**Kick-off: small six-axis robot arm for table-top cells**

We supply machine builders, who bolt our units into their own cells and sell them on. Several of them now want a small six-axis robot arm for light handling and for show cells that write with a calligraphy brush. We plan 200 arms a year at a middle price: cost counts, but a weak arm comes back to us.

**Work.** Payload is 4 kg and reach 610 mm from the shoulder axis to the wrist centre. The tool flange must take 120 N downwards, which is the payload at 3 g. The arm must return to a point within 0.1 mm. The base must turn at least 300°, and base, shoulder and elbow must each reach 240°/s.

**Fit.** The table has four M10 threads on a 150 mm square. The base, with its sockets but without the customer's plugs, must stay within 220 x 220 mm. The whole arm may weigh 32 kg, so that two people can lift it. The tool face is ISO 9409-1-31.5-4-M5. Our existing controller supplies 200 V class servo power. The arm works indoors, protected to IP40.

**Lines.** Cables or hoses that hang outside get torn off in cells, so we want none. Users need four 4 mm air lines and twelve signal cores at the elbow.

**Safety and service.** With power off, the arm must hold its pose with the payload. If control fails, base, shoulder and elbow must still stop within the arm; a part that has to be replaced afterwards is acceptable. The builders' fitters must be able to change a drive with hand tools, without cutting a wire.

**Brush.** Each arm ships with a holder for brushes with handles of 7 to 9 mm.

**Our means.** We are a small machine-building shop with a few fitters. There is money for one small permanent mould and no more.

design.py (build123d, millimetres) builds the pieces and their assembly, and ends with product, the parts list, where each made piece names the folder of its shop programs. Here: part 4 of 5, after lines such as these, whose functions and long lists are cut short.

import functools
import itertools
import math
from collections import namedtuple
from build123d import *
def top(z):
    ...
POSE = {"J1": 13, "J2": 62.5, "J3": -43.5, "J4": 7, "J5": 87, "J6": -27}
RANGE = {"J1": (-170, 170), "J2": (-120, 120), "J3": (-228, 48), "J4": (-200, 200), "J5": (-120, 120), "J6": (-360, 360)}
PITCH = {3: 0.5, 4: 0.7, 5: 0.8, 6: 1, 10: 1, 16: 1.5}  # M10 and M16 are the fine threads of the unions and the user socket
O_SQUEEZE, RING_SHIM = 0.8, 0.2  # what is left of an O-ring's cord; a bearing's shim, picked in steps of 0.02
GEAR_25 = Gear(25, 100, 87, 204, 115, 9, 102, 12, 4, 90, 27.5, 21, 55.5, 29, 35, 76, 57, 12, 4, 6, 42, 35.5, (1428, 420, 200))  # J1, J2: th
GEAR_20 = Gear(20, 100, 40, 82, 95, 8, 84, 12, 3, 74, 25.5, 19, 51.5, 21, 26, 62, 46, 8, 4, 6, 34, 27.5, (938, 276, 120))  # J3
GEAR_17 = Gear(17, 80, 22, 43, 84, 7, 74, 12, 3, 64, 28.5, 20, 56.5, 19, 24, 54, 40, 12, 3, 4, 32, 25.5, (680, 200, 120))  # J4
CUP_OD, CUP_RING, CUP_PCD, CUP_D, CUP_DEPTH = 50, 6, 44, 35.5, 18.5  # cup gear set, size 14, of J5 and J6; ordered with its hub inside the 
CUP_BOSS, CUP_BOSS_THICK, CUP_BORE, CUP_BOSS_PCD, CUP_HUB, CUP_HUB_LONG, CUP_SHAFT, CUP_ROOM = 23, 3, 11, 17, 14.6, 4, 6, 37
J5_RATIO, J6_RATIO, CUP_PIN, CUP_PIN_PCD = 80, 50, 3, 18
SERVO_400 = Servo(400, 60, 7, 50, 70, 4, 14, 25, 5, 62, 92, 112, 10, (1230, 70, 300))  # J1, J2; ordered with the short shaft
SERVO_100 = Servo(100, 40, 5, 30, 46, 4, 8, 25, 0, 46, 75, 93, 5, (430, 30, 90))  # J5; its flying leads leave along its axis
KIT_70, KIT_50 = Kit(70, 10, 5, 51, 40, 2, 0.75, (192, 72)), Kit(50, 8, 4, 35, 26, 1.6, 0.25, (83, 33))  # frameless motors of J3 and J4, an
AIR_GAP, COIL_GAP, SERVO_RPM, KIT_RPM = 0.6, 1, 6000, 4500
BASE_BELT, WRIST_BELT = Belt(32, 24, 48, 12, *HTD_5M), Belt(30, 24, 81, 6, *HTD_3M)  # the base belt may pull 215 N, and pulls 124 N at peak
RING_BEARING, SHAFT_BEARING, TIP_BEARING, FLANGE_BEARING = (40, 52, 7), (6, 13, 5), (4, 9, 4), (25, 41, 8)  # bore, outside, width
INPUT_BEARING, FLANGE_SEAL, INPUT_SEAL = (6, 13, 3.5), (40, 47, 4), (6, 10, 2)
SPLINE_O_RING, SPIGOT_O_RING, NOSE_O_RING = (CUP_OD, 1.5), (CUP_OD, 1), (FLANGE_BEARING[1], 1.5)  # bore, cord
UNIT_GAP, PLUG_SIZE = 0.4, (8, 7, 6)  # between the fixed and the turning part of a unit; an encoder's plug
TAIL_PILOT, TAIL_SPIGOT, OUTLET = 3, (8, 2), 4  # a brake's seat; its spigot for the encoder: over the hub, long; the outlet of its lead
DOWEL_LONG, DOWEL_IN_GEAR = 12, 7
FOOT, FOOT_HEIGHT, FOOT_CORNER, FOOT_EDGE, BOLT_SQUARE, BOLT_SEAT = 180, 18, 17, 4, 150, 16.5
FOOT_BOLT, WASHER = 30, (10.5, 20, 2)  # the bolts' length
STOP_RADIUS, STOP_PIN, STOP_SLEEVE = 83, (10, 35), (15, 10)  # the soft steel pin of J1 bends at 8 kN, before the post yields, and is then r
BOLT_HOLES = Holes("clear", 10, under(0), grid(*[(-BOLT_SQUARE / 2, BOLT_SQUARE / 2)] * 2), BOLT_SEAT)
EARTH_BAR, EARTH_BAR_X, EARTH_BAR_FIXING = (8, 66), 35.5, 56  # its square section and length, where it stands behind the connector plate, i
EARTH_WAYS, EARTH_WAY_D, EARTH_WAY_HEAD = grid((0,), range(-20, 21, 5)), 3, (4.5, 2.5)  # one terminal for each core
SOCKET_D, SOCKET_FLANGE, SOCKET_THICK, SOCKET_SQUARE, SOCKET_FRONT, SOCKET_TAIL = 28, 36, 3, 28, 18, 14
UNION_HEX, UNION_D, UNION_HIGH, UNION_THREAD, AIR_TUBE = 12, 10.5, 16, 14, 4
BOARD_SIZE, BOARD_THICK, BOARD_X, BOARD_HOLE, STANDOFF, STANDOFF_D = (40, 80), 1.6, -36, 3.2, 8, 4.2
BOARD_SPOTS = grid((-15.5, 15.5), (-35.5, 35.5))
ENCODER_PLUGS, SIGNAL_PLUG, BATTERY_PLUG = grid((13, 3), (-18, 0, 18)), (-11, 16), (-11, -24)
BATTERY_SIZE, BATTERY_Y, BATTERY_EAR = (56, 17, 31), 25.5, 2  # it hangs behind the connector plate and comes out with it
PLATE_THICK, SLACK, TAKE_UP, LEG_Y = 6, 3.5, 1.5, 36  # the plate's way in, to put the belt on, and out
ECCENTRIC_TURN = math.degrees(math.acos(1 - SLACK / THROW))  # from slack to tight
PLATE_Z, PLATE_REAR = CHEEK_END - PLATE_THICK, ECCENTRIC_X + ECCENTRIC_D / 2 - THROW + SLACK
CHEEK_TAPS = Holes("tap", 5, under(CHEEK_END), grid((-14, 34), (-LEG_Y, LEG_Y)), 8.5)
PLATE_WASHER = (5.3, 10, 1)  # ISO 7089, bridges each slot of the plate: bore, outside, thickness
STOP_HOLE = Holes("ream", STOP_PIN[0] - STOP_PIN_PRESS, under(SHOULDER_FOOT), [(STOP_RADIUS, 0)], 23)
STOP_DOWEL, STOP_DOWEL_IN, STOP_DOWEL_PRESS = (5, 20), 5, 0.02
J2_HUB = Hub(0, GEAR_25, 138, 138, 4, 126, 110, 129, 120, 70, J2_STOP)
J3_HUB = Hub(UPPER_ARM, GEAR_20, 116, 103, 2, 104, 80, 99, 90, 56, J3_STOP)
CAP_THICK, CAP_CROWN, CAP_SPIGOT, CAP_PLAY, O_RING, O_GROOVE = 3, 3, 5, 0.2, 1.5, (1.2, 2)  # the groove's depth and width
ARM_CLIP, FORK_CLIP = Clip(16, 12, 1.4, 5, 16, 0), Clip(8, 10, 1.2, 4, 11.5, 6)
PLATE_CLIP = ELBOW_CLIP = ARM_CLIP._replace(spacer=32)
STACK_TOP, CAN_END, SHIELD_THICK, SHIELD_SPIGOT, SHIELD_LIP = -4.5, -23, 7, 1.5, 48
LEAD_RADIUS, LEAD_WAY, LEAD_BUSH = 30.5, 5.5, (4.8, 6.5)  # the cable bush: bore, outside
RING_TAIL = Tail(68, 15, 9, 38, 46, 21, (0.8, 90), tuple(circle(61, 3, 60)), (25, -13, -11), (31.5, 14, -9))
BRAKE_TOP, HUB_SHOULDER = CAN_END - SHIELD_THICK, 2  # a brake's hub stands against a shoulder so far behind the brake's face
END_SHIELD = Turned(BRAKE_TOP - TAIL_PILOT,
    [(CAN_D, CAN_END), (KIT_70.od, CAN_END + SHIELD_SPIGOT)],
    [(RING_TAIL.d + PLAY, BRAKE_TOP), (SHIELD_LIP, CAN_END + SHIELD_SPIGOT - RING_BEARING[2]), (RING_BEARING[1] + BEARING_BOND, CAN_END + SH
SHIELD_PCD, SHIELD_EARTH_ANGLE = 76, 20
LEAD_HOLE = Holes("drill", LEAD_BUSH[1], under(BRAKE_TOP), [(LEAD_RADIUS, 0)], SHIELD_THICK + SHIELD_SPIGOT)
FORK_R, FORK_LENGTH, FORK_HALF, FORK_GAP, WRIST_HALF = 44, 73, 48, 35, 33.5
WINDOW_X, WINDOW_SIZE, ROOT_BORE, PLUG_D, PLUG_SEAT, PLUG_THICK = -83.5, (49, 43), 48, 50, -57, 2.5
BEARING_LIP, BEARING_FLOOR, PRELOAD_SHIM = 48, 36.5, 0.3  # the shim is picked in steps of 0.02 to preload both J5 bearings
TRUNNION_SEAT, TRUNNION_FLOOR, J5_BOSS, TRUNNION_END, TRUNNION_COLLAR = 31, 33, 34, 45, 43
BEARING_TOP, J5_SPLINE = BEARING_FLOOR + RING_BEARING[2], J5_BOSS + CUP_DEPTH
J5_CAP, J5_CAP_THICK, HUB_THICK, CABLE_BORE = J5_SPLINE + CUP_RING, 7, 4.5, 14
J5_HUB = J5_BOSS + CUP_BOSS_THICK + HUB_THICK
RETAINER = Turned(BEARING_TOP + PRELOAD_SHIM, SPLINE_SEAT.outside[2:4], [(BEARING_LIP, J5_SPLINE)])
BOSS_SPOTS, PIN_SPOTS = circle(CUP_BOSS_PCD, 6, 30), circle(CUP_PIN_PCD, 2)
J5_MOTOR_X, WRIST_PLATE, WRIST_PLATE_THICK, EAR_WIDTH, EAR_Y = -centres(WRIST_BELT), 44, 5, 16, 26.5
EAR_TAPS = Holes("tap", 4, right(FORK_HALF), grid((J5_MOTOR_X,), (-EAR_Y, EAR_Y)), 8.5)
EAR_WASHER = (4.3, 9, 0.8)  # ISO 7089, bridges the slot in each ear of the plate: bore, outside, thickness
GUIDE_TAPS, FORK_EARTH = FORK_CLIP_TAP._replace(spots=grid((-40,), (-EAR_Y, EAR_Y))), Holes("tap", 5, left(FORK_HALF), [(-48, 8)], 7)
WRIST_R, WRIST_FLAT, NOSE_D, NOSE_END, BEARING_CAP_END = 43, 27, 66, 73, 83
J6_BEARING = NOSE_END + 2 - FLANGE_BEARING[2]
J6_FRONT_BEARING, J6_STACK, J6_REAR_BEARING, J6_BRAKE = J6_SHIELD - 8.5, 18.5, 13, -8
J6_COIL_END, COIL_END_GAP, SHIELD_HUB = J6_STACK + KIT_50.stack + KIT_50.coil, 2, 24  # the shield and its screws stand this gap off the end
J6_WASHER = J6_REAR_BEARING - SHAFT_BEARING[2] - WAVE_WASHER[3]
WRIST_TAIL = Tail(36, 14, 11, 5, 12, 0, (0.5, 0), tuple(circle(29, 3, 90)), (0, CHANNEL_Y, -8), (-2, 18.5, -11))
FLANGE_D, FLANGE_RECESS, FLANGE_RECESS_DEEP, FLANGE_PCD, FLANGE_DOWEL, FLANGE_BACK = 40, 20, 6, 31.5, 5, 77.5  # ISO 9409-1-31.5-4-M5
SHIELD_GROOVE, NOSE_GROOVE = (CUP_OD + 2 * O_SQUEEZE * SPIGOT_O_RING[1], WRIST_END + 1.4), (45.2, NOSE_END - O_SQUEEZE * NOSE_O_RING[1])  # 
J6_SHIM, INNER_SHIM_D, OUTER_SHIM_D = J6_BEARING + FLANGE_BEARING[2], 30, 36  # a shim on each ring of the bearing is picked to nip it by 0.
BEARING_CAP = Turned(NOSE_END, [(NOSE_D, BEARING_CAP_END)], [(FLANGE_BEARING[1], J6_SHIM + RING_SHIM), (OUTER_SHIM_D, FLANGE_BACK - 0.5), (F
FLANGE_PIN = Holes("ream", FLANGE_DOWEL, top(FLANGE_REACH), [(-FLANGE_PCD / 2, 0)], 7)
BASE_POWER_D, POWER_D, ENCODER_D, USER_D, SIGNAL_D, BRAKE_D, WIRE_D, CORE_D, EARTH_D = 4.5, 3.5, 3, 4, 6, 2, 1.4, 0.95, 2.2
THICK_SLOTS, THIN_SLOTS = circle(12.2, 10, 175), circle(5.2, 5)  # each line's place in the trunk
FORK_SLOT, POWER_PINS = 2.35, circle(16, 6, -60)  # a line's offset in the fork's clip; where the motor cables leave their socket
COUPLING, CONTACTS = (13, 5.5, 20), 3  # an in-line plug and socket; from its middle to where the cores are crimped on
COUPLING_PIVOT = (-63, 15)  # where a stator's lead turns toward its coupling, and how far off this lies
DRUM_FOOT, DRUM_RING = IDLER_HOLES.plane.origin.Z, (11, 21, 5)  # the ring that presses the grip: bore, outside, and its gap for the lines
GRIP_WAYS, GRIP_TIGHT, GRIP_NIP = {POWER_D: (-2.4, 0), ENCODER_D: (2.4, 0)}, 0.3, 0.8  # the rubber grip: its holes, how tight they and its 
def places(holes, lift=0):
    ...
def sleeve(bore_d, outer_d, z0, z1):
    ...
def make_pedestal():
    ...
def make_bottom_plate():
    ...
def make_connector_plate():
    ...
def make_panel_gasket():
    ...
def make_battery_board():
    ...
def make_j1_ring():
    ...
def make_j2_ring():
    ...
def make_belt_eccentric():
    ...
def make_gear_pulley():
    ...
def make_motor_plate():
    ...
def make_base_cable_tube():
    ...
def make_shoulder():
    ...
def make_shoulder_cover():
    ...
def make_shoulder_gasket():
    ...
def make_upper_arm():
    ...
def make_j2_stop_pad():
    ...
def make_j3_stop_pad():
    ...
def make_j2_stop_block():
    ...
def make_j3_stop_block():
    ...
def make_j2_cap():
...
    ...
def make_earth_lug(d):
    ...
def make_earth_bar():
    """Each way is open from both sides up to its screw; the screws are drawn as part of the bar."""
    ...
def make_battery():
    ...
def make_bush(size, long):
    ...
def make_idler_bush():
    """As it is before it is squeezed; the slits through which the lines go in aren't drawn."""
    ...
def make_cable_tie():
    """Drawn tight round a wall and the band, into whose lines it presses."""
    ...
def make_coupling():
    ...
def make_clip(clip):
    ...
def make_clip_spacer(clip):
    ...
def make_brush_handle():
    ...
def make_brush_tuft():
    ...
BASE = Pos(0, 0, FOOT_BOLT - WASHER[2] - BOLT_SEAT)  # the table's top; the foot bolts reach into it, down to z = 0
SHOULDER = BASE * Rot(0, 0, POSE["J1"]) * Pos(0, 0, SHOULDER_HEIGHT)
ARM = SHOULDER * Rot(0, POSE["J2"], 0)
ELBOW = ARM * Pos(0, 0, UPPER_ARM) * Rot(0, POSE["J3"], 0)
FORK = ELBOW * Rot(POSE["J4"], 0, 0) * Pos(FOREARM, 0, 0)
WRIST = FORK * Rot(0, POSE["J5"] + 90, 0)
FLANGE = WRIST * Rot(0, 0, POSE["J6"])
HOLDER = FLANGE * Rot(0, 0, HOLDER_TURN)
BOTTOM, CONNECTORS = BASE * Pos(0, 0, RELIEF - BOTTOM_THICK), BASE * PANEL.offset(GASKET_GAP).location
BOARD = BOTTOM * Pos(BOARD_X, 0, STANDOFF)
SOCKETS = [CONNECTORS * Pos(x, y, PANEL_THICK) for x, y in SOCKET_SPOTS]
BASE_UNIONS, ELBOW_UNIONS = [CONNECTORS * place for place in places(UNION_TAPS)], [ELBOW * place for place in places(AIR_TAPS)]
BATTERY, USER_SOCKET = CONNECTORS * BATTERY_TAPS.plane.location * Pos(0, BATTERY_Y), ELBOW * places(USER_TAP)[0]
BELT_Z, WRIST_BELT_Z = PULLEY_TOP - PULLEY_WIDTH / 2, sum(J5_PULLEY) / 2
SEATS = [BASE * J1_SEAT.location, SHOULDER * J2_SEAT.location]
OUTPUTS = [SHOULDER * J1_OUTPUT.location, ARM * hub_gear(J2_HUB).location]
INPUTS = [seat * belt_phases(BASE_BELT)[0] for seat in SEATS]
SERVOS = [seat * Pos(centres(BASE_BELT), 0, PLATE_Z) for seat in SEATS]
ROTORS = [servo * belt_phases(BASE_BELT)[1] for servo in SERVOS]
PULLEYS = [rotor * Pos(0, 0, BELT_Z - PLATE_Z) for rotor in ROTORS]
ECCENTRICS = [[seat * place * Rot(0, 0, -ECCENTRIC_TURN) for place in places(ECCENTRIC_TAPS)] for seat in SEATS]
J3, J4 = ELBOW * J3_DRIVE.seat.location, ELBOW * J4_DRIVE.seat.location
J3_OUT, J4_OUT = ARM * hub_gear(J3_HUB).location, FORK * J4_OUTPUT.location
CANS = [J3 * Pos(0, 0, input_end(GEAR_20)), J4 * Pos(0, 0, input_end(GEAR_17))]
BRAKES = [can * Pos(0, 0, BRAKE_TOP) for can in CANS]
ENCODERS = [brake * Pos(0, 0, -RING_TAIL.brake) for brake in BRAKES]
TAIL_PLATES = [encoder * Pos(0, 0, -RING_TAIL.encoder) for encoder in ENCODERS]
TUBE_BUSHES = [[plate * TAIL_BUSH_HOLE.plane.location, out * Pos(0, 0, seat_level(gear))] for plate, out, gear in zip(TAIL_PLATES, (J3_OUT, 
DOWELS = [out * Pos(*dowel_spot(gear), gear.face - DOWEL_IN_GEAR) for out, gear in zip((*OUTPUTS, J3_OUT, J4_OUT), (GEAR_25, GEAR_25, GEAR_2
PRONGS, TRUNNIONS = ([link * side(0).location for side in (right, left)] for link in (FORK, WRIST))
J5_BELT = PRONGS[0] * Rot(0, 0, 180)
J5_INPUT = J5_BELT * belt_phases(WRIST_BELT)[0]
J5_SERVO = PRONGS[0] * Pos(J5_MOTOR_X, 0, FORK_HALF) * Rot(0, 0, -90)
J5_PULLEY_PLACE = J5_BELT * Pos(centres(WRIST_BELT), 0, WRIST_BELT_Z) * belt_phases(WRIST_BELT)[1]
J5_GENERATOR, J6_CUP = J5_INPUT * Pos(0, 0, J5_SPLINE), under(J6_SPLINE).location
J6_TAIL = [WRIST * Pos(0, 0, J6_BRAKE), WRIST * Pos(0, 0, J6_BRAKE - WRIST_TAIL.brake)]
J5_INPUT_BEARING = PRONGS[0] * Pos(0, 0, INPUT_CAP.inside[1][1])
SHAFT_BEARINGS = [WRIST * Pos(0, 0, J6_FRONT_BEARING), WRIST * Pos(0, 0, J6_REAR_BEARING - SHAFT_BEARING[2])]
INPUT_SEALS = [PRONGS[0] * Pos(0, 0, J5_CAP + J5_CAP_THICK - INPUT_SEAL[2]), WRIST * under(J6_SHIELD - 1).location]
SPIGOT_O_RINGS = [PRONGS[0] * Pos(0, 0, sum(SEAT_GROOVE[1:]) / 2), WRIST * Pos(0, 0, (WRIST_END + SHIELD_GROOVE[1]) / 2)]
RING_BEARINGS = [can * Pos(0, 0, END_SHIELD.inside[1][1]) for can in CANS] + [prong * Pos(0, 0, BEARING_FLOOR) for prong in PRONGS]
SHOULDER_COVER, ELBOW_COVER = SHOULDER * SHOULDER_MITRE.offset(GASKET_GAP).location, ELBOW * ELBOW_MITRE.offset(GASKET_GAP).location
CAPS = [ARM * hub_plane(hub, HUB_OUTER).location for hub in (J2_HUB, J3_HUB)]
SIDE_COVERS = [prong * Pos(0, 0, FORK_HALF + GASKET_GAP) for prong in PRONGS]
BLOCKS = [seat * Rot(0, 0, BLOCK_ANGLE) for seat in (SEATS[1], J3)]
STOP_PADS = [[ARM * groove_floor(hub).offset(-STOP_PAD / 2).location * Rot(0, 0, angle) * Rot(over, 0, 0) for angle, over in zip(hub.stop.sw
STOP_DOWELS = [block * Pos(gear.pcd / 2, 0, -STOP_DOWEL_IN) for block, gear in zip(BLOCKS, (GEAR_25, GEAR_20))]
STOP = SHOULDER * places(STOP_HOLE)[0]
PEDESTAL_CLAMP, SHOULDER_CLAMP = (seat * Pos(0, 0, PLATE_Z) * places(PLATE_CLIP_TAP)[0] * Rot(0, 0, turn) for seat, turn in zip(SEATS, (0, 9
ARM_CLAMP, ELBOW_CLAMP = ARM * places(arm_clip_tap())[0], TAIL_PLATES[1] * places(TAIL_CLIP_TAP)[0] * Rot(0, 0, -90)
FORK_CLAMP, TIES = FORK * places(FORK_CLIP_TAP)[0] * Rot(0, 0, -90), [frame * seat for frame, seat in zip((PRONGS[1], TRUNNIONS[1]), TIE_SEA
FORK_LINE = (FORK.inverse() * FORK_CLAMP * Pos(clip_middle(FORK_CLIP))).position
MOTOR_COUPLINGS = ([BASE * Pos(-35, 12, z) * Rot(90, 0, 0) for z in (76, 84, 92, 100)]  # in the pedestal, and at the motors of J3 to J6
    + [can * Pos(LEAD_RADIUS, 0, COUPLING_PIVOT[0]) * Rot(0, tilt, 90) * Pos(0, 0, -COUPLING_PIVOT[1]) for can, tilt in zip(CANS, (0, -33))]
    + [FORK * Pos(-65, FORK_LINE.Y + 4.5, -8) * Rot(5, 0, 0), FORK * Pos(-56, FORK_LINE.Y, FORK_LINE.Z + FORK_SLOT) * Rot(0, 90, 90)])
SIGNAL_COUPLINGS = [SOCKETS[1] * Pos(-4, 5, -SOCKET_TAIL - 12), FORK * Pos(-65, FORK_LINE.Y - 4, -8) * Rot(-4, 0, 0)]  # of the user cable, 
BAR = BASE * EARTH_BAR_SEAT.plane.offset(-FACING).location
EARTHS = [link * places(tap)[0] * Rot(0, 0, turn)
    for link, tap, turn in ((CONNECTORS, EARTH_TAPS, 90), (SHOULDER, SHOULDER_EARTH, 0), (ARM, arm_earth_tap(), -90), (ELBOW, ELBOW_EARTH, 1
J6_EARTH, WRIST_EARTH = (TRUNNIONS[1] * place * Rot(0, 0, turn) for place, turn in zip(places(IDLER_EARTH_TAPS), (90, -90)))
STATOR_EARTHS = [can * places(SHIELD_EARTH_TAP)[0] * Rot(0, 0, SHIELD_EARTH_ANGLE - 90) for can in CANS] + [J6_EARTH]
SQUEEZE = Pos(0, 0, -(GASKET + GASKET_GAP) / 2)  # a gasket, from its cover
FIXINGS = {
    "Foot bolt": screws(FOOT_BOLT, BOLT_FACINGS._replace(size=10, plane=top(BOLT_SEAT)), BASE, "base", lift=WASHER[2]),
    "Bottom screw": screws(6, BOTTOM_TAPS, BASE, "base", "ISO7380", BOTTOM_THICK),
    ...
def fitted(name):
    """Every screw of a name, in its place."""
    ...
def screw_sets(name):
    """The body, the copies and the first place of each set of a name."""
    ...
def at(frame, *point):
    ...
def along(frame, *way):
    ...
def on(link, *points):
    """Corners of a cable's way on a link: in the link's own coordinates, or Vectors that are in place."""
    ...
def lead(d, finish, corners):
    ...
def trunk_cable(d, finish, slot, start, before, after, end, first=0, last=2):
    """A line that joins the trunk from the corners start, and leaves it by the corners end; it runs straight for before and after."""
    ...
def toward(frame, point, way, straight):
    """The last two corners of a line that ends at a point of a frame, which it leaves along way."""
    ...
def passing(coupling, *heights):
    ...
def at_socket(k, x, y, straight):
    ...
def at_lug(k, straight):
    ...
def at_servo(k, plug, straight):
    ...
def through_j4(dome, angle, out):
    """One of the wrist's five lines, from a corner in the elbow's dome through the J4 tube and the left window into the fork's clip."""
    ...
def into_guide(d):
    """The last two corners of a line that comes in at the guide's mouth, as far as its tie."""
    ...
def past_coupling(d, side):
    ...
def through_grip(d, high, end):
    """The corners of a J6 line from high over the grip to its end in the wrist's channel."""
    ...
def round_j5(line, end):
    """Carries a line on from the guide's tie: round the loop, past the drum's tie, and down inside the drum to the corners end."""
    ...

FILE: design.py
def motor_cables():
    pins, coil = POWER_PINS, (LEAD_RADIUS, 0, STACK_TOP - KIT_70.stack - KIT_70.coil)
    outlet = servo_plugs(SERVO_100)[0] - Vector(0, 0, PLUG_SIZE[2])
    ends = [
        (13, on("elbow", *passing(MOTOR_COUPLINGS[4], -22), at(CANS[0], *coil))),
        (8, on("elbow", *passing(MOTOR_COUPLINGS[5], -31.5, COUPLING_PIVOT[1]), at(CANS[1], *coil))),
        (15, through_j4((27, -35, -5), 0, 13) + on("forearm", *passing(MOTOR_COUPLINGS[6], 23, -25), (-104, 63, -9), at(J5_SERVO, *outlet))),
        (12, through_j4((28.5, -32, 2), 90, 17) + past_coupling(POWER_D, 1)),
    ]
    feeds = [[*at_socket(0, *pins[pin], 12), *passing(coupling, 34, -43)] for pin, coupling in zip((4, 1, 3, 2), MOTOR_COUPLINGS)]
    *lines, j6 = [trunk_cable(POWER_D, "orange plastic", THICK_SLOTS[k], feeds[k], 13 + 3 * k, *ends[k]) for k in range(4)]
    return [
        lead(BASE_POWER_D, "orange plastic", on("base", *at_socket(0, *pins[0], 14), (-28, -35, 66), *at_servo(0, 0, 40))),
        trunk_cable(BASE_POWER_D, "orange plastic", THICK_SLOTS[9], [*at_socket(0, *pins[5], 12), (-38, -17, 68), (-38, 57, 68)], 17, 34, on("shoulder", *at_servo(1, 0, 64)), last=0),
        *lines, round_j5(j6, through_grip(POWER_D, 42.5, J6_STACK - KIT_50.coil)),
    ]


def encoder_cables():
    board = [toward(BOARD, (x, y, BOARD_THICK), (0, 0, 1), 36 - y / 4 - x / 2)[::-1] for x, y in ENCODER_PLUGS]
    ring_plug, outlet = Vector(RING_TAIL.plug) - Vector(0, 0, PLUG_SIZE[2] / 2), servo_plugs(SERVO_100)[1] - Vector(0, 0, PLUG_SIZE[0] / 2)
    ends = [
        (20, on("elbow", *toward(ENCODERS[0], ring_plug, (0, 0, -1), 46))),
        (17, on("elbow", *toward(ENCODERS[1], ring_plug, (0, 0, -1), 14))),
        (19, through_j4((23, -39, -1), 180, 9) + on("forearm", *passing(SIGNAL_COUPLINGS[1], 23, -23), (-104, 56, -1), at(J5_SERVO, *outlet))),
        (12, through_j4((22, -32, -5), 270, 5) + past_coupling(ENCODER_D, -1)),
    ]
    *lines, j6 = [trunk_cable(ENCODER_D, "green plastic", THIN_SLOTS[k], [*board[plug], (5 - 3.5 * k, 61, 42)], 21, *ends[k]) for k, plug in enumerate((1, 2, 4, 5))]
    return [
        lead(ENCODER_D, "green plastic", on("base", *board[0][:1], at(BOARD, *ENCODER_PLUGS[0], 14), *at_servo(0, 1, 40))),
        trunk_cable(ENCODER_D, "green plastic", THIN_SLOTS[4], [*board[3], (9, 65, 48)], 25, 38, on("shoulder", *at_servo(1, 1, 68)), last=0),
        *lines, round_j5(j6, through_grip(ENCODER_D, 48, J6_BRAKE - WRIST_TAIL.brake + WRIST_TAIL.plug[2] + PLUG_SIZE[2] / 2)),
    ]


def service_lines():
    """The air tubes and the user cable, the board's cable and the battery's leads."""
    air = [trunk_cable(AIR_TUBE, "blue plastic", THICK_SLOTS[4 + k], [*toward(low, (0, 0, -UNION_THREAD), (0, 0, -1), 38 + 4.5 * k)[::-1], (4.5 * k - 37, 66 - 4 * k, 62 - k)], 26 - 4 * k, 18,
        on("elbow", (24 - 4.5 * k, -38, 32), *toward(ELBOW_UNIONS[high], (0, 0, -UNION_THREAD), (0, 0, -1), 12.5))) for k, (low, high) in enumerate(zip(BASE_UNIONS, (0, 3, 1, 2)))]
    user = trunk_cable(USER_D, "grey plastic", THICK_SLOTS[8], [*at_socket(1, -4, 5, 35.5), (-39.5, 58, 94)], 18, 24,
        on("elbow", (24, -28, -28), *toward(USER_SOCKET, (0, 0, -USER_TAIL), (0, 0, -1), 13)))
    signal, socket = at(BOARD, *SIGNAL_PLUG, BOARD_THICK), at(SOCKETS[1], 0, -4, -SOCKET_TAIL)
    poles = [(at(BATTERY, -BATTERY_PLUG[1] - y, 0, BATTERY_SIZE[2]), at(BOARD, BATTERY_PLUG[0], BATTERY_PLUG[1] + y, BOARD_THICK)) for y in (1, -1)]
    return air + [
        user, lead(SIGNAL_D, "grey plastic", on("base", signal, Vector(signal.X, signal.Y, socket.Z), Vector(socket.X, signal.Y, socket.Z))),
        *[lead(WIRE_D, f"{colour} plastic", on("base", cell, cell + Vector(12, 0, 0), cell + Vector(12, 0, -12), Vector(pin.X, pin.Y, cell.Z - 22), pin))
          for colour, (cell, pin) in zip(("red", "black"), poles)],
    ]


def brake_leads():
    """The brake's pair parts from the phases behind the coupling, or in the wrist behind the cable grip."""
    ring, wrist = Vector(RING_TAIL.outlet) + Vector(1.5, 0, -OUTLET / 2), Vector(WRIST_TAIL.outlet) + Vector(0, 1, OUTLET / 2)
    return [
        *[lead(BRAKE_D, "white plastic", on("elbow", *toward(coupling, (4, 0, COUPLING[2] / 2), (0, 0, 1), 4)[::-1], *toward(brake, ring, (0, 0, -1), 13)))
          for coupling, brake in zip(MOTOR_COUPLINGS[4:], BRAKES)],
        lead(BRAKE_D, "white plastic", on("wrist", (wrist.X, TRUNNION_SEAT, -2.5), (wrist.X, wrist.Y, -2.5), at(J6_TAIL[0], *wrist))),
    ]


def at_bar(k, side, straight):
    """The last two corners of a core that enters a way of the earth bar, from the wall's side (1) or from the middle (-1)."""
    return toward(BAR, (side * EARTH_WAY_D / 2, EARTH_WAYS[k][1], EARTH_BAR[0] / 2), (side, 0, 0), straight)


def earth_leads():
    """From the socket to the bar, from there to the connector plate, and from link to link as far as the wrist."""
    over_clip = [(FORK_LINE.X + 11, FORK_LINE.Y + 1.5, FORK_LINE.Z + 1.5), (FORK_LINE.X + 16, FORK_HALF + 23, FORK_LINE.Z - 3)]
    return [
        lead(EARTH_D, "yellow plastic", on("base", *at_socket(0, 0, 0, 5), *at_bar(7, -1, 13))),
        lead(EARTH_D, "yellow plastic", on("base", *at_lug(0, 9)[::-1], *at_bar(1, -1, 34))),
        trunk_cable(EARTH_D, "yellow plastic", (0, 0), [*at_bar(4, -1, 26)[::-1], (-25, 0, 70), (-25, 52, 70)], 14, 50, on("shoulder", *at_lug(1, 10)), last=0),
        trunk_cable(EARTH_D, "yellow plastic", (0, 0), [*at_lug(1, 10)[::-1], (-39, -73, -22), (-39, -28, -42)], 28, 32, on("upper arm", *at_lug(2, 9)), 1, 1),
        trunk_cable(EARTH_D, "yellow plastic", THIN_SLOTS[4], at_lug(2, 9)[::-1], 22, 20, on("elbow", *at_lug(3, 10)), 2),
        lead(EARTH_D, "yellow plastic", on("elbow", *at_lug(3, 12)[::-1], (12, -27, -25)) + through_j4((19, -30, 2), 45, 20) + on("forearm", *over_clip, *at_lug(4, 16))),
        round_j5(lead(EARTH_D, "yellow plastic", on("forearm", *at_lug(4, 9)[::-1], (FORK_EARTH.spots[0][0], FORK_LINE.Y, 5)) + into_guide(EARTH_D)),
            toward(WRIST_EARTH, lug_top(3), (0, 0, 1), 6)),
    ]


def motor_earths():
    """The earth core of each motor cable: at the base to its own way of the bar, and at the frameless motors to a lug."""
    shields, (x, y) = [can * top(BRAKE_TOP).location for can in CANS], GRIP_WAYS[POWER_D]
    return [
        *[lead(CORE_D, "yellow plastic", on("base", *[at(SOCKETS[0], *pin, -SOCKET_TAIL - z) for z in (2, 7)], at_bar(k, 1, 8)[0] + along(BAR, 0, 0, 11), *at_bar(k, 1, 8)))
          for pin, k in zip(POWER_PINS, (2, 5, 8, 6, 3, 0))],
        *[lead(CORE_D, "yellow plastic", on("elbow", at(shield, LEAD_RADIUS + 2, 0, -22), at(shield, SHIELD_PCD / 2, 0, -19), *toward(lug, lug_top(3), (0, 0, 1), 5)))
          for shield, lug in zip(shields, STATOR_EARTHS)],
        lead(CORE_D, "yellow plastic", on("wrist", *[at(TRUNNIONS[1], x, y + POWER_D / 2, DRUM_FOOT + z) for z in (3, 12)], *toward(J6_EARTH, lug_top(3), (0, 0, 1), 5))),
    ]


# ======== Entries of the product ========

def made(material, finish, *names, **more):
    return {name: {"folder": name.lower().replace(" ", "_"), "material": material, "finish": finish, **more} for name in names}


def bought(name, material, finish, grams, *taps, **more):
    threads = [{"male": False, "d": holes.size, "pitch": PITCH[holes.size], "from": list(place.position),
        "to": list(at(place, 0, 0, -holes.depth))} for holes in taps for place in places(holes)]
    threads += more.pop("threads", [])
    return {"bought": name, "material": material, "finish": finish, "grams": grams, **({"threads": threads} if threads else {}), **more}


def stud(d, long):
    return [{"male": True, "d": d, "pitch": PITCH[d], "from": [0, 0, 0], "to": [0, 0, -long]}]


def gear_entries(prefix, gear, series=""):
    name = f"strain wave reducer, {series}hollow unit {gear.size}, {gear.ratio} to 1, {gear.rated} N m, bore {gear.bore}, output with spigot, with dowel holes"
    return {
        f"{prefix} gear case": bought(name, "steel", "blackened steel", gear.grams[0]),
        f"{prefix} gear output": bought(name, "bearing steel", "blackened steel", gear.grams[1], gear_output_taps(gear)),
        f"{prefix} gear input": bought(name, "steel", "bright steel", gear.grams[2], gear_input_taps(gear)),
    }


def cup_entries(joint, ratio, rated):
    name = f"strain wave reducer, cup set of size 14 with inward hub and two pin holes, {ratio} to 1, {rated} N m"
    return {
        f"{joint} circular spline": bought(name, "cast iron", "grey steel", 45),
        f"{joint} flexspline": bought(name, "alloy steel", "bright steel", 18),
        f"{joint} wave generator": bought(name, "bearing steel", "bright steel", 27, *GENERATOR_TAPS),
    }


def servo_entries(prefix, servo, belt, pulley_grams):
    name = f"AC servo motor {servo.watts} W 200 V, frame {servo.frame}, {SERVO_RPM} rpm, with 24 V brake and 17-bit absolute encoder"
    return {
        f"{prefix} servo case": bought(name, "aluminium and steel", "black paint", servo.grams[0]),
        f"{prefix} servo encoder": bought(name, "plastic", "red plastic", servo.grams[1]),
        f"{prefix} servo rotor": bought(name, "steel", "bright steel", servo.grams[2]),
        f"{prefix} motor pulley": bought(f"timing pulley HTD {belt.pitch}M, {belt.driver} teeth, {belt.width} mm belt, bore {servo.shaft}",
            "aluminium", "aluminium", pulley_grams, *motor_pulley_taps(servo, belt)),
        f"{prefix} belt": bought(f"timing belt HTD {belt.pitch}M, {belt.width} wide, endless, {belt.teeth} teeth", "rubber", "black rubber", round(belt.width * belt.pitch / 6), flexible=True),
    }


def kit_entries(prefix, kit, tail, holds, grams):
    motor = f"frameless torque motor {kit.od} x {kit.stack}, bore {kit.bore}, {kit.torque} N m, wound for 200 V and {KIT_RPM} rpm, with taped end turns"
    brake, encoder = f"spring-applied brake 24 V, {holds} N m, D-bore {tail.shaft}, with flying leads", f"17-bit multi-turn absolute encoder 5 V, bore {tail.shaft}"
    return {
        f"{prefix} stator": bought(motor, "laminated steel and copper", "copper", kit.grams[0]),
        f"{prefix} magnet rotor": bought(motor, "steel ring with neodymium magnets", "nickel", kit.grams[1]),
        f"{prefix} brake coil": bought(brake, "steel", "zinc steel", grams[0]),
        f"{prefix} brake disc": bought(brake, "steel", "grey steel", grams[1]),
        f"{prefix} encoder head": bought(encoder, "aluminium", "black paint", grams[2]),
        f"{prefix} encoder ring": bought(encoder, "steel", "bright steel", grams[3], encoder_tap(tail)),
    }


def bearing_entries(prefix, name, grams=None):
    rings = (f"{prefix} outer ring", f"{prefix} inner ring")
    return {ring: bought(name, "bearing steel", "ground steel", grams[k]) if grams else {"bought": name} for k, ring in enumerate(rings)}


def clip_entries(prefix, clip, grams):
    spacer = {f"{prefix} clip spacer": bought(f"aluminium spacer M{clip.screw} x {clip.spacer}", "aluminium", "aluminium", grams[1])} if clip.spacer else {}
    return {f"{prefix} clip": bought(f"nylon P-clip {clip.d} mm, {clip.width} wide, M{clip.screw}", "nylon", "black plastic", grams[0]), **spacer}


def nth(k, *names):
    return [f"{name}-{k}" for name in names]


def copies(name, first, last):
    return [f"{name}-{k}" for k in range(first, last + 1)]


def hinge(name, fixed, moves, frame, way=(0, 0, 1)):
    joint = {"name": name, "type": "hinge", "on": fixed, "moves": moves, "at": list(frame.position), "axis": list(along(frame, *way))}
    return {**joint, "range": [end - POSE[name] for end in RANGE[name]]} if name in RANGE else joint


def put(names, frame=None, z=1, travel=60, way=None):
    """A step: the copies come in along a frame's z axis, or along way."""
    names = [names] if isinstance(names, str) else names
    return {"put": names, "from": list(along(frame, *(way or (0, 0, z)))), "travel": travel} if frame else {"put": names}


def tighten(name, *which, beyond=2):
    return [put(names, place, 1, FIXINGS[name].length + beyond) for k, (body, names, place) in enumerate(screw_sets(name)) if k in (which or (0,))]


def group(name, *steps):
    return {"group": name, "steps": list(steps)}


def bearing(prefix, k):
    return nth(k, f"{prefix} outer ring", f"{prefix} inner ring")


def belt_drive_groups(k):
    """The gear group and the motor group of J1 (k = 0) or J2."""
    n, seat = k + 1, SEATS[k]
    gear = group(
        f"J{n} gear", put(f"J{n} ring-1"), put(nth(n, "Base gear case", "Base gear output", "Base gear input"), seat), *(stopping(0) if k else []),
        *tighten("Base gear screw", k), put(f"Output dowel-{n}", seat, 1, 15),
        put(f"Gear pulley-{n}", seat, -1, 35), *tighten("Pulley screw", k))
    motor = group(
        f"J{n} motor", put(nth(n, "Base servo case", "Base servo encoder", "Base servo rotor")), put(f"Base motor pulley-{n}", seat, 1, 30),
        *tighten("Base pulley set screw", 2 * k, 2 * k + 1), put(f"Motor plate-{n}", seat, 1, 40), *tighten("Base servo screw", k), put(f"Base belt-{n}", seat, 1, 20))
    return [gear, motor]


def tensioning(k, *way_in):
    """The motor of J1 (k = 0) or J2 goes in, and its belt is set.

    The motor comes in at the near end of its slots, and the belt is led onto the gear's unflanged pulley through the plate's open end.
    A straight socket turns the eccentrics on their loose screws until the belt, plucked through that opening, sounds right.
    Their screws lock them, and the plate's screws are drawn up last.
    """
    motor = {"put": [f"@J{k + 1} motor"], "path": [list(way) for way in (along(SEATS[k], -SLACK, 0, 0), *way_in)]}
    path = [list(along(SEATS[k], *move)) for move in ((0, 0, -PLATE_THICK - 1), (2 * SLACK, 0, 0), (0, 0, -120))]
    turns = [{"put": [f"Belt eccentric-{2 * k + n}"], "path": path, "turn": {"at": list(place.position), "axis": list(along(place, 0, 0, 1)), "angle": ECCENTRIC_TURN}}
        for n, place in enumerate(ECCENTRICS[k], 1)]
    washers = put(copies("Plate washer", 4 * k + 1, 4 * k + 4), SEATS[k], -1, 10)
    return [motor, *turns, *tighten("Eccentric screw", k), washers, *tighten("Plate screw", k)]


def stopping(k):
    """The stop block of J2 (k = 0) or J3 gets its dowel on the press; this clocks the gear before the gear's screws go in."""
    name = f"J{k + 2} stop"
    block = group(name, put(f"{name} block-1"), put(f"Stop dowel-{k + 1}", BLOCKS[k], -1, 10))
    return [block, put(f"@{name}", BLOCKS[k], 1, 30), *tighten(f"{name} screw")]


def direct_drive_group(k):
    """The drive of J3 (k = 0) or J4."""
    n, joint, can = k + 1, f"J{k + 3}", CANS[k]
    return group(
        f"{joint} drive", put(f"{joint} housing-1"), put(f"Elbow stator-{n}", can, -1, 30),
        put(nth(1, f"{joint} gear case", f"{joint} gear output", f"{joint} gear input"), can), *([] if k else stopping(1)),
        *tighten(f"{joint} gear screw"), put("J4 dowel-1" if k else "Output dowel-3", can, 1, 15),
        put(f"{joint} rotor shaft-1", can, -1), *tighten(f"{joint} shaft screw"), put(f"Elbow magnet rotor-{n}", can, -1),
        group(f"{joint} shield", put(f"End shield-{n}"), put(bearing("Ring bearing", n), can, 1, 10),
            put(f"Lead bush-{n}", can, 1, 12)), put(f"@{joint} shield", can, -1), *tighten("Shield screw", k),
        put(f"Stator earth lug-{n}", can, -1, 10), *tighten("Stator earth screw", k),
        put(nth(n, "Elbow brake coil", "Elbow brake disc"), can, -1, 30), put(nth(n, "Elbow encoder head", "Elbow encoder ring"), can, -1, 20),
        group(f"{joint} tail", put(f"Tail plate-{n}"), put(f"{joint} tube bush-1", can, 1, 10)), put(f"@{joint} tail", can, -1, 10), *tighten("Ring brake screw", k),
        put(f"Encoder set screw-{n}", screw_sets("Encoder set screw")[k][2], 1, 20))


def clamping(prefix, frame, travel):
    return [put(f"{prefix} clip spacer-1", frame, 1, travel), put(f"{prefix} clip-1", frame, 1, travel), *tighten(f"{prefix} clip screw")]


def earthing(k, travel):
    return [put(f"Earth lug-{k + 1}", EARTHS[k], 1, travel), *tighten("Earth screw", k)]


def closing(gasket, cover, frame, screw, k=0):
    return [put(gasket, frame, 1, 100), put(cover, frame, 1, 100), *tighten(screw, k)]


SHOW = [
    (28.5, 64.5, -49, -2, 88.5, -27, 0.8),
    (25.5, 46, -28.5, 2.5, 77.5, -27, 0.4),
    (0, 9, 22, 0, 70, -27, 0.8),
    (0, 16.5, 25, 0, 60, -27, 0.4),
    (-17, 13, 17, 7.5, 74.5, 333, 1.2),
    (19.5, 55.5, -34, 2, 74, 333, 0.8),
    (15, 49.5, -20.5, 12.5, 75.5, 333, 0.8),
    (14.5, 57, -42.5, 4, 92, 90, 0.6),
    (*POSE.values(), 0.4),
]


if __name__ == "__main__":
    gear_pulley, motor_plate, base_tube, end_shield = make_gear_pulley(), make_motor_plate(), make_base_cable_tube(), make_end_shield()
    side_cover, side_gasket, tail_plate = make_side_cover(), make_side_gasket(), make_tail_plate()
    j3_bush, j4_bush, dowel = make_j3_tube_bush(), make_j4_tube_bush(), make_dowel(GEAR_25.dowel, DOWEL_LONG)
    j2_pad, j3_pad, stop_dowel = make_j2_stop_pad(), make_j3_stop_pad(), make_dowel(*STOP_DOWEL)
    eccentric, tie = make_belt_eccentric(), make_cable_tie()
    input_seal, spigot_o_ring, cup_pin = make_lip_seal(INPUT_SEAL), make_o_ring(*SPIGOT_O_RING), make_dowel(CUP_PIN, DOWEL_LONG)
    standoff, foot_washer = sleeve(3, STANDOFF_D, 0, STANDOFF), sleeve(*WASHER[:2], 0, WASHER[2])
    plate_washer, ear_washer = (sleeve(*size[:2], 0, size[2]) for size in (PLATE_WASHER, EAR_WASHER))
    assembly = Compound(children=[
        BASE * make_pedestal(),  # Pedestal-1
        *[BASE * Pos(x, y, BOLT_SEAT) * foot_washer for x, y in BOLT_HOLES.spots],  # Foot washer
        BOTTOM * make_bottom_plate(),  # Bottom plate-1
        *[BOARD * Pos(x, y, -STANDOFF) * standoff for x, y in BOARD_SPOTS],  # Standoff
        BOARD * make_battery_board(),  # Battery board-1
        BATTERY * make_battery(),  # Battery-1
        CONNECTORS * SQUEEZE * make_panel_gasket(),  # Panel gasket-1
        CONNECTORS * make_connector_plate(),  # Connector plate-1
        SOCKETS[0] * make_panel_socket(),  # Power socket-1
        SOCKETS[1] * make_panel_socket(),  # Signal socket-1
        *[place * make_earth_lug(5) for place in EARTHS],  # Earth lug
        *[place * make_earth_lug(3) for place in STATOR_EARTHS],  # Stator earth lug
        WRIST_EARTH * make_earth_lug(3),  # Wrist earth lug-1
        BAR * make_earth_bar(),  # Earth bar-1
        *[place * make_air_union() for place in BASE_UNIONS + ELBOW_UNIONS],  # Air union
        SEATS[0] * make_j1_ring(),  # J1 ring-1
        SEATS[1] * make_j2_ring(),  # J2 ring-1
        *[place * make_gear_case(GEAR_25) for place in SEATS],  # Base gear case
        *[place * make_gear_output(GEAR_25) for place in OUTPUTS],  # Base gear output
        *[place * make_gear_input(GEAR_25) for place in INPUTS],  # Base gear input
        *[place * gear_pulley for place in INPUTS],  # Gear pulley
        *[seat * Pos(0, 0, PLATE_Z) * motor_plate for seat in SEATS],  # Motor plate
        *[seat * place * plate_washer for seat in SEATS for place in places(CHEEK_TAPS, PLATE_THICK)],  # Plate washer
        *[place * eccentric for pair in ECCENTRICS for place in pair],  # Belt eccentric
        *[place * make_servo_case(SERVO_400) for place in SERVOS],  # Base servo case
        *[place * make_servo_encoder(SERVO_400) for place in SERVOS],  # Base servo encoder
        *[place * make_servo_rotor(SERVO_400) for place in ROTORS],  # Base servo rotor
        *[place * make_motor_pulley(SERVO_400, BASE_BELT) for place in PULLEYS],  # Base motor pulley
        *[seat * Pos(0, 0, BELT_Z) * make_belt(BASE_BELT) for seat in SEATS],  # Base belt
        *[place * base_tube for place in OUTPUTS],  # Base cable tube
        SHOULDER * make_shoulder(),  # Shoulder-1
        STOP * Pos(0, 0, -STOP_HOLE.depth) * make_dowel(*STOP_PIN),  # Stop pin-1
        STOP * Pos(0, 0, 1) * sleeve(STOP_PIN[0] - 0.2, STOP_SLEEVE[0], 0, STOP_SLEEVE[1]),  # Stop sleeve-1
        BLOCKS[0] * make_j2_stop_block(),  # J2 stop block-1
        BLOCKS[1] * make_j3_stop_block(),  # J3 stop block-1
        *[place * stop_dowel for place in STOP_DOWELS],  # Stop dowel
        *[place * j2_pad for place in STOP_PADS[0]],  # J2 stop pad
        *[place * j3_pad for place in STOP_PADS[1]],  # J3 stop pad
        *[place * dowel for place in DOWELS[:3]],  # Output dowel
        DOWELS[3] * make_dowel(GEAR_17.dowel, DOWEL_LONG),  # J4 dowel-1
        PEDESTAL_CLAMP * make_clip_spacer(PLATE_CLIP),  # Pedestal clip spacer-1
        PEDESTAL_CLAMP * make_clip(PLATE_CLIP),  # Pedestal clip-1
        SHOULDER_CLAMP * make_clip_spacer(PLATE_CLIP),  # Shoulder clip spacer-1
        SHOULDER_CLAMP * make_clip(PLATE_CLIP),  # Shoulder clip-1
        ELBOW_CLAMP * make_clip_spacer(ELBOW_CLIP),  # Elbow clip spacer-1
        ELBOW_CLAMP * make_clip(ELBOW_CLIP),  # Elbow clip-1
        *[place * make_coupling() for place in MOTOR_COUPLINGS],  # Motor coupling
        *[place * make_coupling() for place in SIGNAL_COUPLINGS],  # Signal coupling
        SHOULDER_COVER * SQUEEZE * make_shoulder_gasket(),  # Shoulder gasket-1
        SHOULDER_COVER * make_shoulder_cover(),  # Shoulder cover-1
        ARM * make_upper_arm(),  # Upper arm-1
        J3_OUT * make_j3_cable_tube(),  # J3 cable tube-1
        *[place * j3_bush for place in TUBE_BUSHES[0]],  # J3 tube bush
        ARM_CLAMP * make_clip(ARM_CLIP),  # Arm clip-1
        CAPS[0] * make_j2_cap(),  # J2 cap-1
        CAPS[1] * make_j3_cap(),  # J3 cap-1
        CAPS[0] * Pos(0, 0, -CAP_SPIGOT / 2) * make_o_ring(J2_HUB.mouth - 2 * O_RING, O_RING),  # J2 cap O-ring-1
        CAPS[1] * Pos(0, 0, -CAP_SPIGOT / 2) * make_o_ring(J3_HUB.mouth - 2 * O_RING, O_RING),  # J3 cap O-ring-1
        ELBOW * make_elbow(),  # Elbow-1
        ELBOW_COVER * SQUEEZE * make_elbow_gasket(),  # Elbow gasket-1
        ELBOW_COVER * make_elbow_cover(),  # Elbow cover-1
        USER_SOCKET * make_user_socket(),  # User socket-1
        J3 * make_j3_housing(),  # J3 housing-1
        J3 * make_gear_case(GEAR_20),  # J3 gear case-1
        J3_OUT * make_gear_output(GEAR_20),  # J3 gear output-1
        J3 * make_gear_input(GEAR_20),  # J3 gear input-1
        CANS[0] * make_j3_rotor_shaft(),  # J3 rotor shaft-1
        J4 * make_j4_housing(),  # J4 housing-1
        J4 * make_gear_case(GEAR_17),  # J4 gear case-1
        J4_OUT * make_gear_output(GEAR_17),  # J4 gear output-1
        J4 * make_gear_input(GEAR_17),  # J4 gear input-1
        CANS[1] * make_j4_rotor_shaft(),  # J4 rotor shaft-1
        *[can * Pos(0, 0, STACK_TOP - KIT_70.stack) * make_stator(KIT_70) for can in CANS],  # Elbow stator
        *[can * Pos(0, 0, STACK_TOP - KIT_70.stack) * make_magnet_rotor(KIT_70) for can in CANS],  # Elbow magnet rotor
        *[can * end_shield for can in CANS],  # End shield
        *[can * Pos(LEAD_RADIUS, 0, END_SHIELD.inside[2][1]) * make_bush(LEAD_BUSH, LEAD_HOLE.depth) for can in CANS],  # Lead bush
        *[place * make_brake_coil(RING_TAIL) for place in BRAKES],  # Elbow brake coil
        *[place * make_brake_disc(RING_TAIL) for place in BRAKES],  # Elbow brake disc
        *[place * make_encoder_head(RING_TAIL) for place in ENCODERS],  # Elbow encoder head
        *[place * make_encoder_ring(RING_TAIL) for place in ENCODERS],  # Elbow encoder ring
        *[place * tail_plate for place in TAIL_PLATES],  # Tail plate

        *[place * make_bearing_ring(RING_BEARING, False) for place in RING_BEARINGS],  # Ring bearing outer ring
        *[place * make_bearing_ring(RING_BEARING, True) for place in RING_BEARINGS],  # Ring bearing inner ring
        FORK * make_forearm(),  # Forearm-1
        J4_OUT * make_j4_cable_tube(),  # J4 cable tube-1
        *[place * j4_bush for place in TUBE_BUSHES[1]],  # J4 tube bush
        FORK * Plane.YZ.offset(PLUG_SEAT).location * make_root_plug(),  # Root plug-1
        *[place * SQUEEZE * side_gasket for place in SIDE_COVERS],  # Side gasket
        *[place * side_cover for place in SIDE_COVERS],  # Side cover
        FORK_CLAMP * make_clip_spacer(FORK_CLIP),  # Fork clip spacer-1
        FORK_CLAMP * make_clip(FORK_CLIP),  # Fork clip-1
        PRONGS[1] * make_loop_guide(),  # Loop guide-1
        TRUNNIONS[1] * make_cable_drum(),  # Cable drum-1
        *[place * tie for place in TIES],  # Cable tie
        PRONGS[0] * Pos(J5_MOTOR_X, 0, FORK_HALF) * make_wrist_motor_plate(),  # Wrist motor plate-1
        *[FORK * place * ear_washer for place in places(EAR_TAPS, WRIST_PLATE_THICK)],  # Wrist plate washer
        J5_SERVO * make_servo_case(SERVO_100),  # Wrist servo case-1
        J5_SERVO * make_servo_encoder(SERVO_100),  # Wrist servo encoder-1
        J5_SERVO * make_servo_rotor(SERVO_100),  # Wrist servo rotor-1
        J5_PULLEY_PLACE * make_motor_pulley(SERVO_100, WRIST_BELT),  # Wrist motor pulley-1
        J5_BELT * Pos(0, 0, WRIST_BELT_Z) * make_belt(WRIST_BELT),  # Wrist belt-1
        PRONGS[0] * make_spline_seat(),  # Spline seat-1
        PRONGS[1] * sleeve(BEARING_LIP, RING_BEARING[1] - 0.1, BEARING_TOP, RETAINER.start),  # Preload shim-1
        PRONGS[1] * make_bearing_retainer(),  # Bearing retainer-1
        PRONGS[0] * make_input_cap(),  # Input cap-1
        PRONGS[0] * Pos(0, 0, J5_SPLINE) * make_circular_spline(),  # J5 circular spline-1
        TRUNNIONS[0] * Pos(0, 0, J5_SPLINE) * make_flexspline(),  # J5 flexspline-1
        J5_GENERATOR * make_wave_generator(),  # J5 wave generator-1
        J5_INPUT * make_input_shaft(),  # Input shaft-1
        J5_INPUT * Pos(0, 0, J5_CAP) * sleeve(CUP_SHAFT + 0.1, 8, 0, 1),  # Shim ring-1
        J5_INPUT_BEARING * make_small_bearing_ring(INPUT_BEARING, False),  # Input bearing outer ring-1
        J5_INPUT_BEARING * make_small_bearing_ring(INPUT_BEARING, True),  # Input bearing inner ring-1
        *[place * input_seal for place in INPUT_SEALS],  # Input seal
        *[place * spigot_o_ring for place in SPIGOT_O_RINGS],  # Spigot O-ring
        PRONGS[0] * Pos(0, 0, J5_SPLINE + CUP_RING / 2) * make_o_ring(*SPLINE_O_RING),  # Spline O-ring-1
        WRIST * Pos(0, 0, (NOSE_GROOVE[1] + NOSE_END) / 2) * make_o_ring(*NOSE_O_RING),  # Nose O-ring-1
        *[TRUNNIONS[0] * Pos(x, y, J5_BOSS + CUP_BOSS_THICK - DOWEL_LONG) * cup_pin for x, y in PIN_SPOTS],  # Cup pin
        *[place * make_shaft_bearing_ring(False) for place in SHAFT_BEARINGS],  # Shaft bearing outer ring
        *[place * make_shaft_bearing_ring(True) for place in SHAFT_BEARINGS],  # Shaft bearing inner ring
        TRUNNIONS[0] * Pos(0, 0, J5_HUB - TIP_BEARING[2]) * make_small_bearing_ring(TIP_BEARING, False),  # Tip bearing outer ring-1
        TRUNNIONS[0] * Pos(0, 0, J5_HUB - TIP_BEARING[2]) * make_small_bearing_ring(TIP_BEARING, True),  # Tip bearing inner ring-1
        TRUNNIONS[0] * make_drive_trunnion(),  # Drive trunnion-1
        TRUNNIONS[0] * make_clamp_hub(),  # Clamp hub-1
        TRUNNIONS[1] * make_idler_trunnion(),  # Idler trunnion-1
        TRUNNIONS[1] * make_idler_bush(),  # Idler bush-1
        WRIST * make_wrist_body(),  # Wrist body-1
        WRIST * make_wrist_cap(),  # Wrist cap-1
        WRIST * make_wrist_nose(),  # Wrist nose-1
        WRIST * make_bearing_cap(),  # Bearing cap-1
        WRIST * make_front_shield(),  # Front shield-1
        WRIST * make_j6_shaft(),  # J6 shaft-1
        WRIST * Pos(0, 0, J6_WASHER) * make_wave_washer(),  # Wave washer-1
        WRIST * Pos(0, 0, J6_COIL_END) * make_coil_insulator(),  # Coil insulator-1
        WRIST * Pos(0, 0, J6_STACK) * make_stator(KIT_50),  # J6 stator-1
        WRIST * Pos(0, 0, J6_STACK) * make_magnet_rotor(KIT_50),  # J6 magnet rotor-1
        J6_TAIL[0] * make_brake_coil(WRIST_TAIL),  # J6 brake coil-1
        J6_TAIL[0] * make_brake_disc(WRIST_TAIL),  # J6 brake disc-1
        J6_TAIL[1] * make_encoder_head(WRIST_TAIL),  # J6 encoder head-1
        J6_TAIL[1] * make_encoder_ring(WRIST_TAIL),  # J6 encoder ring-1
        WRIST * J6_CUP * make_circular_spline(),  # J6 circular spline-1
        FLANGE * J6_CUP * make_flexspline(),  # J6 flexspline-1
        WRIST * J6_CUP * make_wave_generator(),  # J6 wave generator-1
        WRIST * Pos(0, 0, J6_BEARING) * make_bearing_ring(FLANGE_BEARING, False),  # Flange bearing outer ring-1
        WRIST * Pos(0, 0, J6_BEARING) * make_bearing_ring(FLANGE_BEARING, True),  # Flange bearing inner ring-1
        WRIST * Pos(0, 0, BEARING_CAP.inside[1][1]) * make_lip_seal(FLANGE_SEAL),  # Flange seal-1
        WRIST * sleeve(OUTER_SHIM_D + 1, FLANGE_BEARING[1] - 0.1, J6_SHIM, J6_SHIM + RING_SHIM),  # Outer shim-1
        FLANGE * sleeve(FLANGE_BEARING[0] + 0.1, INNER_SHIM_D, J6_SHIM, J6_SHIM + RING_SHIM),  # Inner shim-1
        FLANGE * make_tool_flange(),  # Tool flange-1
        FLANGE * make_clamp_ring(),  # Clamp ring-1
        FLANGE * make_cup_washer(),  # Cup washer-1
        FLANGE * places(FLANGE_PIN, -FLANGE_PIN.depth)[0] * sleeve(0, FLANGE_DOWEL, 0, 12),  # Flange dowel-1
        FLANGE * make_tool_adapter(),  # Tool adapter-1
        HOLDER * make_holder_stem(),  # Holder stem-1
        HOLDER * make_brush_block(),  # Brush block-1
        HOLDER * make_clamp_jaw(),  # Clamp jaw-1
        HOLDER * make_brush_handle(),  # Brush handle-1
        HOLDER * make_brush_tuft(),  # Brush tuft-1
        *fitted("Foot bolt"),  # Foot bolt
        *fitted("Bottom screw"),  # Bottom screw
        *fitted("Board screw"),  # Board screw
        *fitted("Battery screw"),  # Battery screw
        *fitted("Panel screw"),  # Panel screw
        *fitted("Socket screw"),  # Socket screw
        *fitted("Earth screw"),  # Earth screw
        *fitted("Stator earth screw"),  # Stator earth screw
        *fitted("Earth bar screw"),  # Earth bar screw
        *fitted("Wrist earth screw"),  # Wrist earth screw
        *fitted("J1 ring screw"),  # J1 ring screw
        *fitted("J2 ring screw"),  # J2 ring screw
        *fitted("Base gear screw"),  # Base gear screw
        *fitted("Base output screw"),  # Base output screw
        *fitted("Pulley screw"),  # Pulley screw
        *fitted("Plate screw"),  # Plate screw
        *fitted("Base servo screw"),  # Base servo screw
        *fitted("Base pulley set screw"),  # Base pulley set screw
        *fitted("Eccentric screw"),  # Eccentric screw
        *fitted("J2 stop screw"),  # J2 stop screw
        *fitted("J3 stop screw"),  # J3 stop screw
        *fitted("Pedestal clip screw"),  # Pedestal clip screw
        *fitted("Elbow clip screw"),  # Elbow clip screw
        *fitted("Shoulder clip screw"),  # Shoulder clip screw
        *fitted("Shoulder cover screw"),  # Shoulder cover screw
        *fitted("J2 cap screw"),  # J2 cap screw
        *fitted("J3 cap screw"),  # J3 cap screw
        *fitted("Arm clip screw"),  # Arm clip screw
        *fitted("J3 housing screw"),  # J3 housing screw
        *fitted("J4 housing screw"),  # J4 housing screw
        *fitted("J3 gear screw"),  # J3 gear screw
        *fitted("J4 gear screw"),  # J4 gear screw
        *fitted("J3 output screw"),  # J3 output screw
        *fitted("J4 output screw"),  # J4 output screw
        *fitted("J3 shaft screw"),  # J3 shaft screw
        *fitted("J4 shaft screw"),  # J4 shaft screw
        *fitted("Shield screw"),  # Shield screw
        *fitted("Ring brake screw"),  # Ring brake screw
        *fitted("Encoder set screw"),  # Encoder set screw
        *fitted("Elbow cover screw"),  # Elbow cover screw
        *fitted("Seat screw"),  # Seat screw
        *fitted("Clamp hub screw"),  # Clamp hub screw
        *fitted("Idler screw"),  # Idler screw
        *fitted("Input cap screw"),  # Input cap screw
        *fitted("Generator set screw"),  # Generator set screw
        *fitted("Wrist servo screw"),  # Wrist servo screw
        *fitted("Wrist pulley set screw"),  # Wrist pulley set screw
        *fitted("Wrist plate screw"),  # Wrist plate screw
        *fitted("Fork clip screw"),  # Fork clip screw
        *fitted("Loop guide screw"),  # Loop guide screw
        *fitted("Cable drum screw"),  # Cable drum screw
        *fitted("Side cover screw"),  # Side cover screw
        *fitted("Flange hub screw"),  # Flange hub screw
        *fitted("Bearing cap screw"),  # Bearing cap screw
        *fitted("Nose screw"),  # Nose screw
        *fitted("Front shield screw"),  # Front shield screw
        *fitted("Wrist brake screw"),  # Wrist brake screw
        *fitted("Wrist cap screw"),  # Wrist cap screw
        *fitted("Adapter screw"),  # Adapter screw
        *fitted("Stem screw"),  # Stem screw
        *fitted("Block screw"),  # Block screw
        *fitted("Jaw screw"),  # Jaw screw
    ])

    TEAL, SERVO_PARTS = "#12b5ab paint", ("Base servo case", "Base servo encoder", "Motor plate", "Base belt")
    PADS = copies("J2 stop pad", 1, 2) + copies("J3 stop pad", 1, 2)
    bodies = {
        "base": nth(1, "Pedestal", "J1 ring", "Base gear case", *SERVO_PARTS),
        "shoulder": nth(1, "Shoulder", "Shoulder cover", "Shoulder gasket", "Shoulder clip", "Shoulder clip spacer", "Base gear output", "Base cable tube", "J2 ring")
        + nth(1, "Output dowel", "Stop pin", "Stop sleeve", "J2 stop block", "Stop dowel") + nth(2, "Base gear case", *SERVO_PARTS) + copies("Belt eccentric", 3, 4) + ["Earth lug-2"]
        + copies("Plate washer", 5, 8),
        "upper arm": nth(1, "Upper arm", "J3 gear output", "J3 cable tube", "J2 cap", "J3 cap", "J2 cap O-ring", "J3 cap O-ring", "Arm clip")
        + nth(2, "Base gear output", "Base cable tube", "J3 tube bush") + copies("Output dowel", 2, 3) + PADS + ["Earth lug-3"],
        "elbow": nth(1, "Elbow", "Elbow cover", "Elbow gasket", "User socket", "J3 housing", "J4 housing", "J3 gear case", "J4 gear case") + copies("Air union", 5, 8)
        + nth(1, "J3 stop block", "J3 tube bush", "J4 tube bush", "Elbow clip", "Elbow clip spacer") + copies("Motor coupling", 5, 6) + ["Stop dowel-2", "Earth lug-4"]
        + [copy for k in (1, 2) for copy in nth(k, "Elbow stator", "End shield", "Lead bush", "Stator earth lug", "Elbow brake coil", "Elbow encoder head", "Tail plate", "Ring bearing outer ring")],
        "forearm": nth(1, "Forearm", "J4 gear output", "J4 dowel", "J4 cable tube", "Root plug", "Side cover", "Side gasket", "Fork clip", "Fork clip spacer", "Wrist motor plate")
        + nth(1, "Wrist servo case", "Wrist servo encoder", "Wrist belt", "Spline seat", "Bearing retainer", "Preload shim", "Input cap", "J5 circular spline")
        + nth(1, "Input bearing outer ring", "Input seal", "Spigot O-ring", "Spline O-ring") + copies("Ring bearing outer ring", 3, 4) + copies("Motor coupling", 7, 8)
        + nth(2, "Side cover", "Side gasket", "J4 tube bush", "Signal coupling") + nth(1, "Loop guide", "Cable tie") + copies("Wrist plate washer", 1, 2) + ["Earth lug-5"],
        "wrist": nth(1, "Wrist body", "Wrist cap", "Wrist nose", "Bearing cap", "Front shield", "Drive trunnion", "Idler trunnion", "Idler bush", "Clamp hub", "J5 flexspline")
        + nth(1, "Tip bearing outer ring", "J6 stator", "J6 brake coil", "J6 encoder head", "J6 circular spline", "Flange bearing outer ring", "Flange seal", "Outer shim", "Nose O-ring")
        + nth(1, "Coil insulator", "Wave washer", "Cable drum", "Wrist earth lug") + nth(2, "Input seal", "Spigot O-ring", "Cable tie")
        + copies("Cup pin", 1, 2) + copies("Ring bearing inner ring", 3, 4) + copies("Shaft bearing outer ring", 1, 2) + ["Stator earth lug-3"],
        "flange": nth(1, "Tool flange", "Clamp ring", "Cup washer", "J6 flexspline", "Flange bearing inner ring", "Inner shim", "Flange dowel")
        + nth(1, "Tool adapter", "Holder stem", "Brush block", "Clamp jaw", "Brush handle", "Brush tuft"),
        **{f"J{k} input": nth(k, "Base gear input", "Gear pulley") for k in (1, 2)},
        **{f"J{k} motor": nth(k, "Base servo rotor", "Base motor pulley") for k in (1, 2)},
        **{f"J{k} rotor": nth(1, f"J{k} gear input", f"J{k} rotor shaft") + nth(k - 2, "Elbow magnet rotor",
            "Elbow brake disc", "Elbow encoder ring", "Ring bearing inner ring") for k in (3, 4)},
        "J5 input": nth(1, "Input shaft", "J5 wave generator", "Shim ring", "Input bearing inner ring", "Tip bearing inner ring"),
        "J5 motor": nth(1, "Wrist servo rotor", "Wrist motor pulley"),
        "J6 rotor": nth(1, "J6 shaft", "J6 magnet rotor", "J6 wave generator", "J6 brake disc", "J6 encoder ring") + copies("Shaft bearing inner ring", 1, 2),
    }
    for body, names, _ in (found for name in FIXINGS for found in screw_sets(name)):
        bodies[body] += names

    order = [
        put("Pedestal-1"), *belt_drive_groups(0), put("@J1 gear", BASE, 1, 80), *tighten("J1 ring screw"),
        *tensioning(0, along(BASE, 0, 0, -170)),
        group("shoulder", put("Shoulder-1"), put("Stop pin-1", STOP, 1, 30), put("Stop sleeve-1", STOP, 1, 15)),
        put("@shoulder", BASE, 1, 100), {"put": ["Base cable tube-1"], "path": [[0, 0, 90], list(along(SHOULDER, 0, -120, 120))]}, *tighten("Base output screw", 0),
        *belt_drive_groups(1), put("@J2 gear", SEATS[1], 1, 80), *tighten("J2 ring screw"),
        *tensioning(1, along(SHOULDER, 0, -30, 0), along(SHOULDER, 0, -120, 120)),
        group("upper arm", put("Upper arm-1"), put(PADS, SEATS[1], -1, 20), put("J3 tube bush-2", J3, -1, 35)),
        put("@upper arm", SEATS[1], 1, 40), put("Base cable tube-2", SEATS[1], 1, 125), *tighten("Base output screw", 1),
        direct_drive_group(0), direct_drive_group(1),
        group("elbow", put("Elbow-1"), put(copies("Air union", 5, 8), ELBOW, 1, 20), put("User socket-1", USER_SOCKET, 1, 20),
              put("@J3 drive", J3, 1, 110), *tighten("J3 housing screw"), put("@J4 drive", J4, 1, 120), *tighten("J4 housing screw"), put("J3 cable tube-1", J3, 1, 130)),
        put("@elbow", J3, -1, 40), *tighten("J3 output screw"),
        group("forearm", put("Forearm-1"), put("J4 tube bush-2", J4, -1, 25)),
        put("J4 cable tube-1", J4, 1, 130), put("@forearm", J4, 1, 30), *tighten("J4 output screw"), put("Root plug-1", J4, 1, 110),
        group("front shield", put("Front shield-1"), put("Input seal-2", WRIST, 1, 10)),
        group("J6 rotor", put("J6 shaft-1"), put("J6 magnet rotor-1", WRIST, -1, 70), put(bearing("Shaft bearing", 1), WRIST, 1, 25), put("@front shield", WRIST, 1, 25),
              put("J6 wave generator-1", WRIST, 1, 20), *tighten("Generator set screw", 2, 3), put(bearing("Shaft bearing", 2), WRIST, -1, 50)),
        group("wrist body", put("Wrist body-1"), put("Wave washer-1", WRIST), put("J6 stator-1", WRIST), put("Coil insulator-1", WRIST, 1, 10)),
        group("bearing cap", put("Bearing cap-1"), put("Flange seal-1", WRIST, 1, 10), put("Outer shim-1", WRIST, -1, 10)),
        group("wrist", put("Tool flange-1"), put("@bearing cap", WRIST, -1, 30), put("Inner shim-1", WRIST, -1, 20), put(bearing("Flange bearing", 1), WRIST, -1, 20),
              put("Clamp ring-1", WRIST, -1, 10), put("J6 flexspline-1", WRIST, -1, 10), put("Cup washer-1", WRIST, -1, 30), *tighten("Flange hub screw"),
              put("Nose O-ring-1", WRIST, -1, 40), put("Wrist nose-1", WRIST, -1, 40), *tighten("Bearing cap screw"), put("J6 circular spline-1", WRIST, -1, 15),
              put("@J6 rotor", WRIST, -1, 20), *tighten("Front shield screw"), put("Spigot O-ring-2", WRIST, -1, 75),
              put("@wrist body", WRIST, -1, 90), *tighten("Nose screw"), put(nth(1, "J6 brake coil", "J6 brake disc"), WRIST, -1, 30),
              put(nth(1, "J6 encoder head", "J6 encoder ring"), WRIST, -1, 20), *tighten("Wrist brake screw"),
              put("Encoder set screw-3", WRIST, travel=45, way=(1, 0, 0)), put("Wrist cap-1", WRIST, -1, 20), *tighten("Wrist cap screw")),
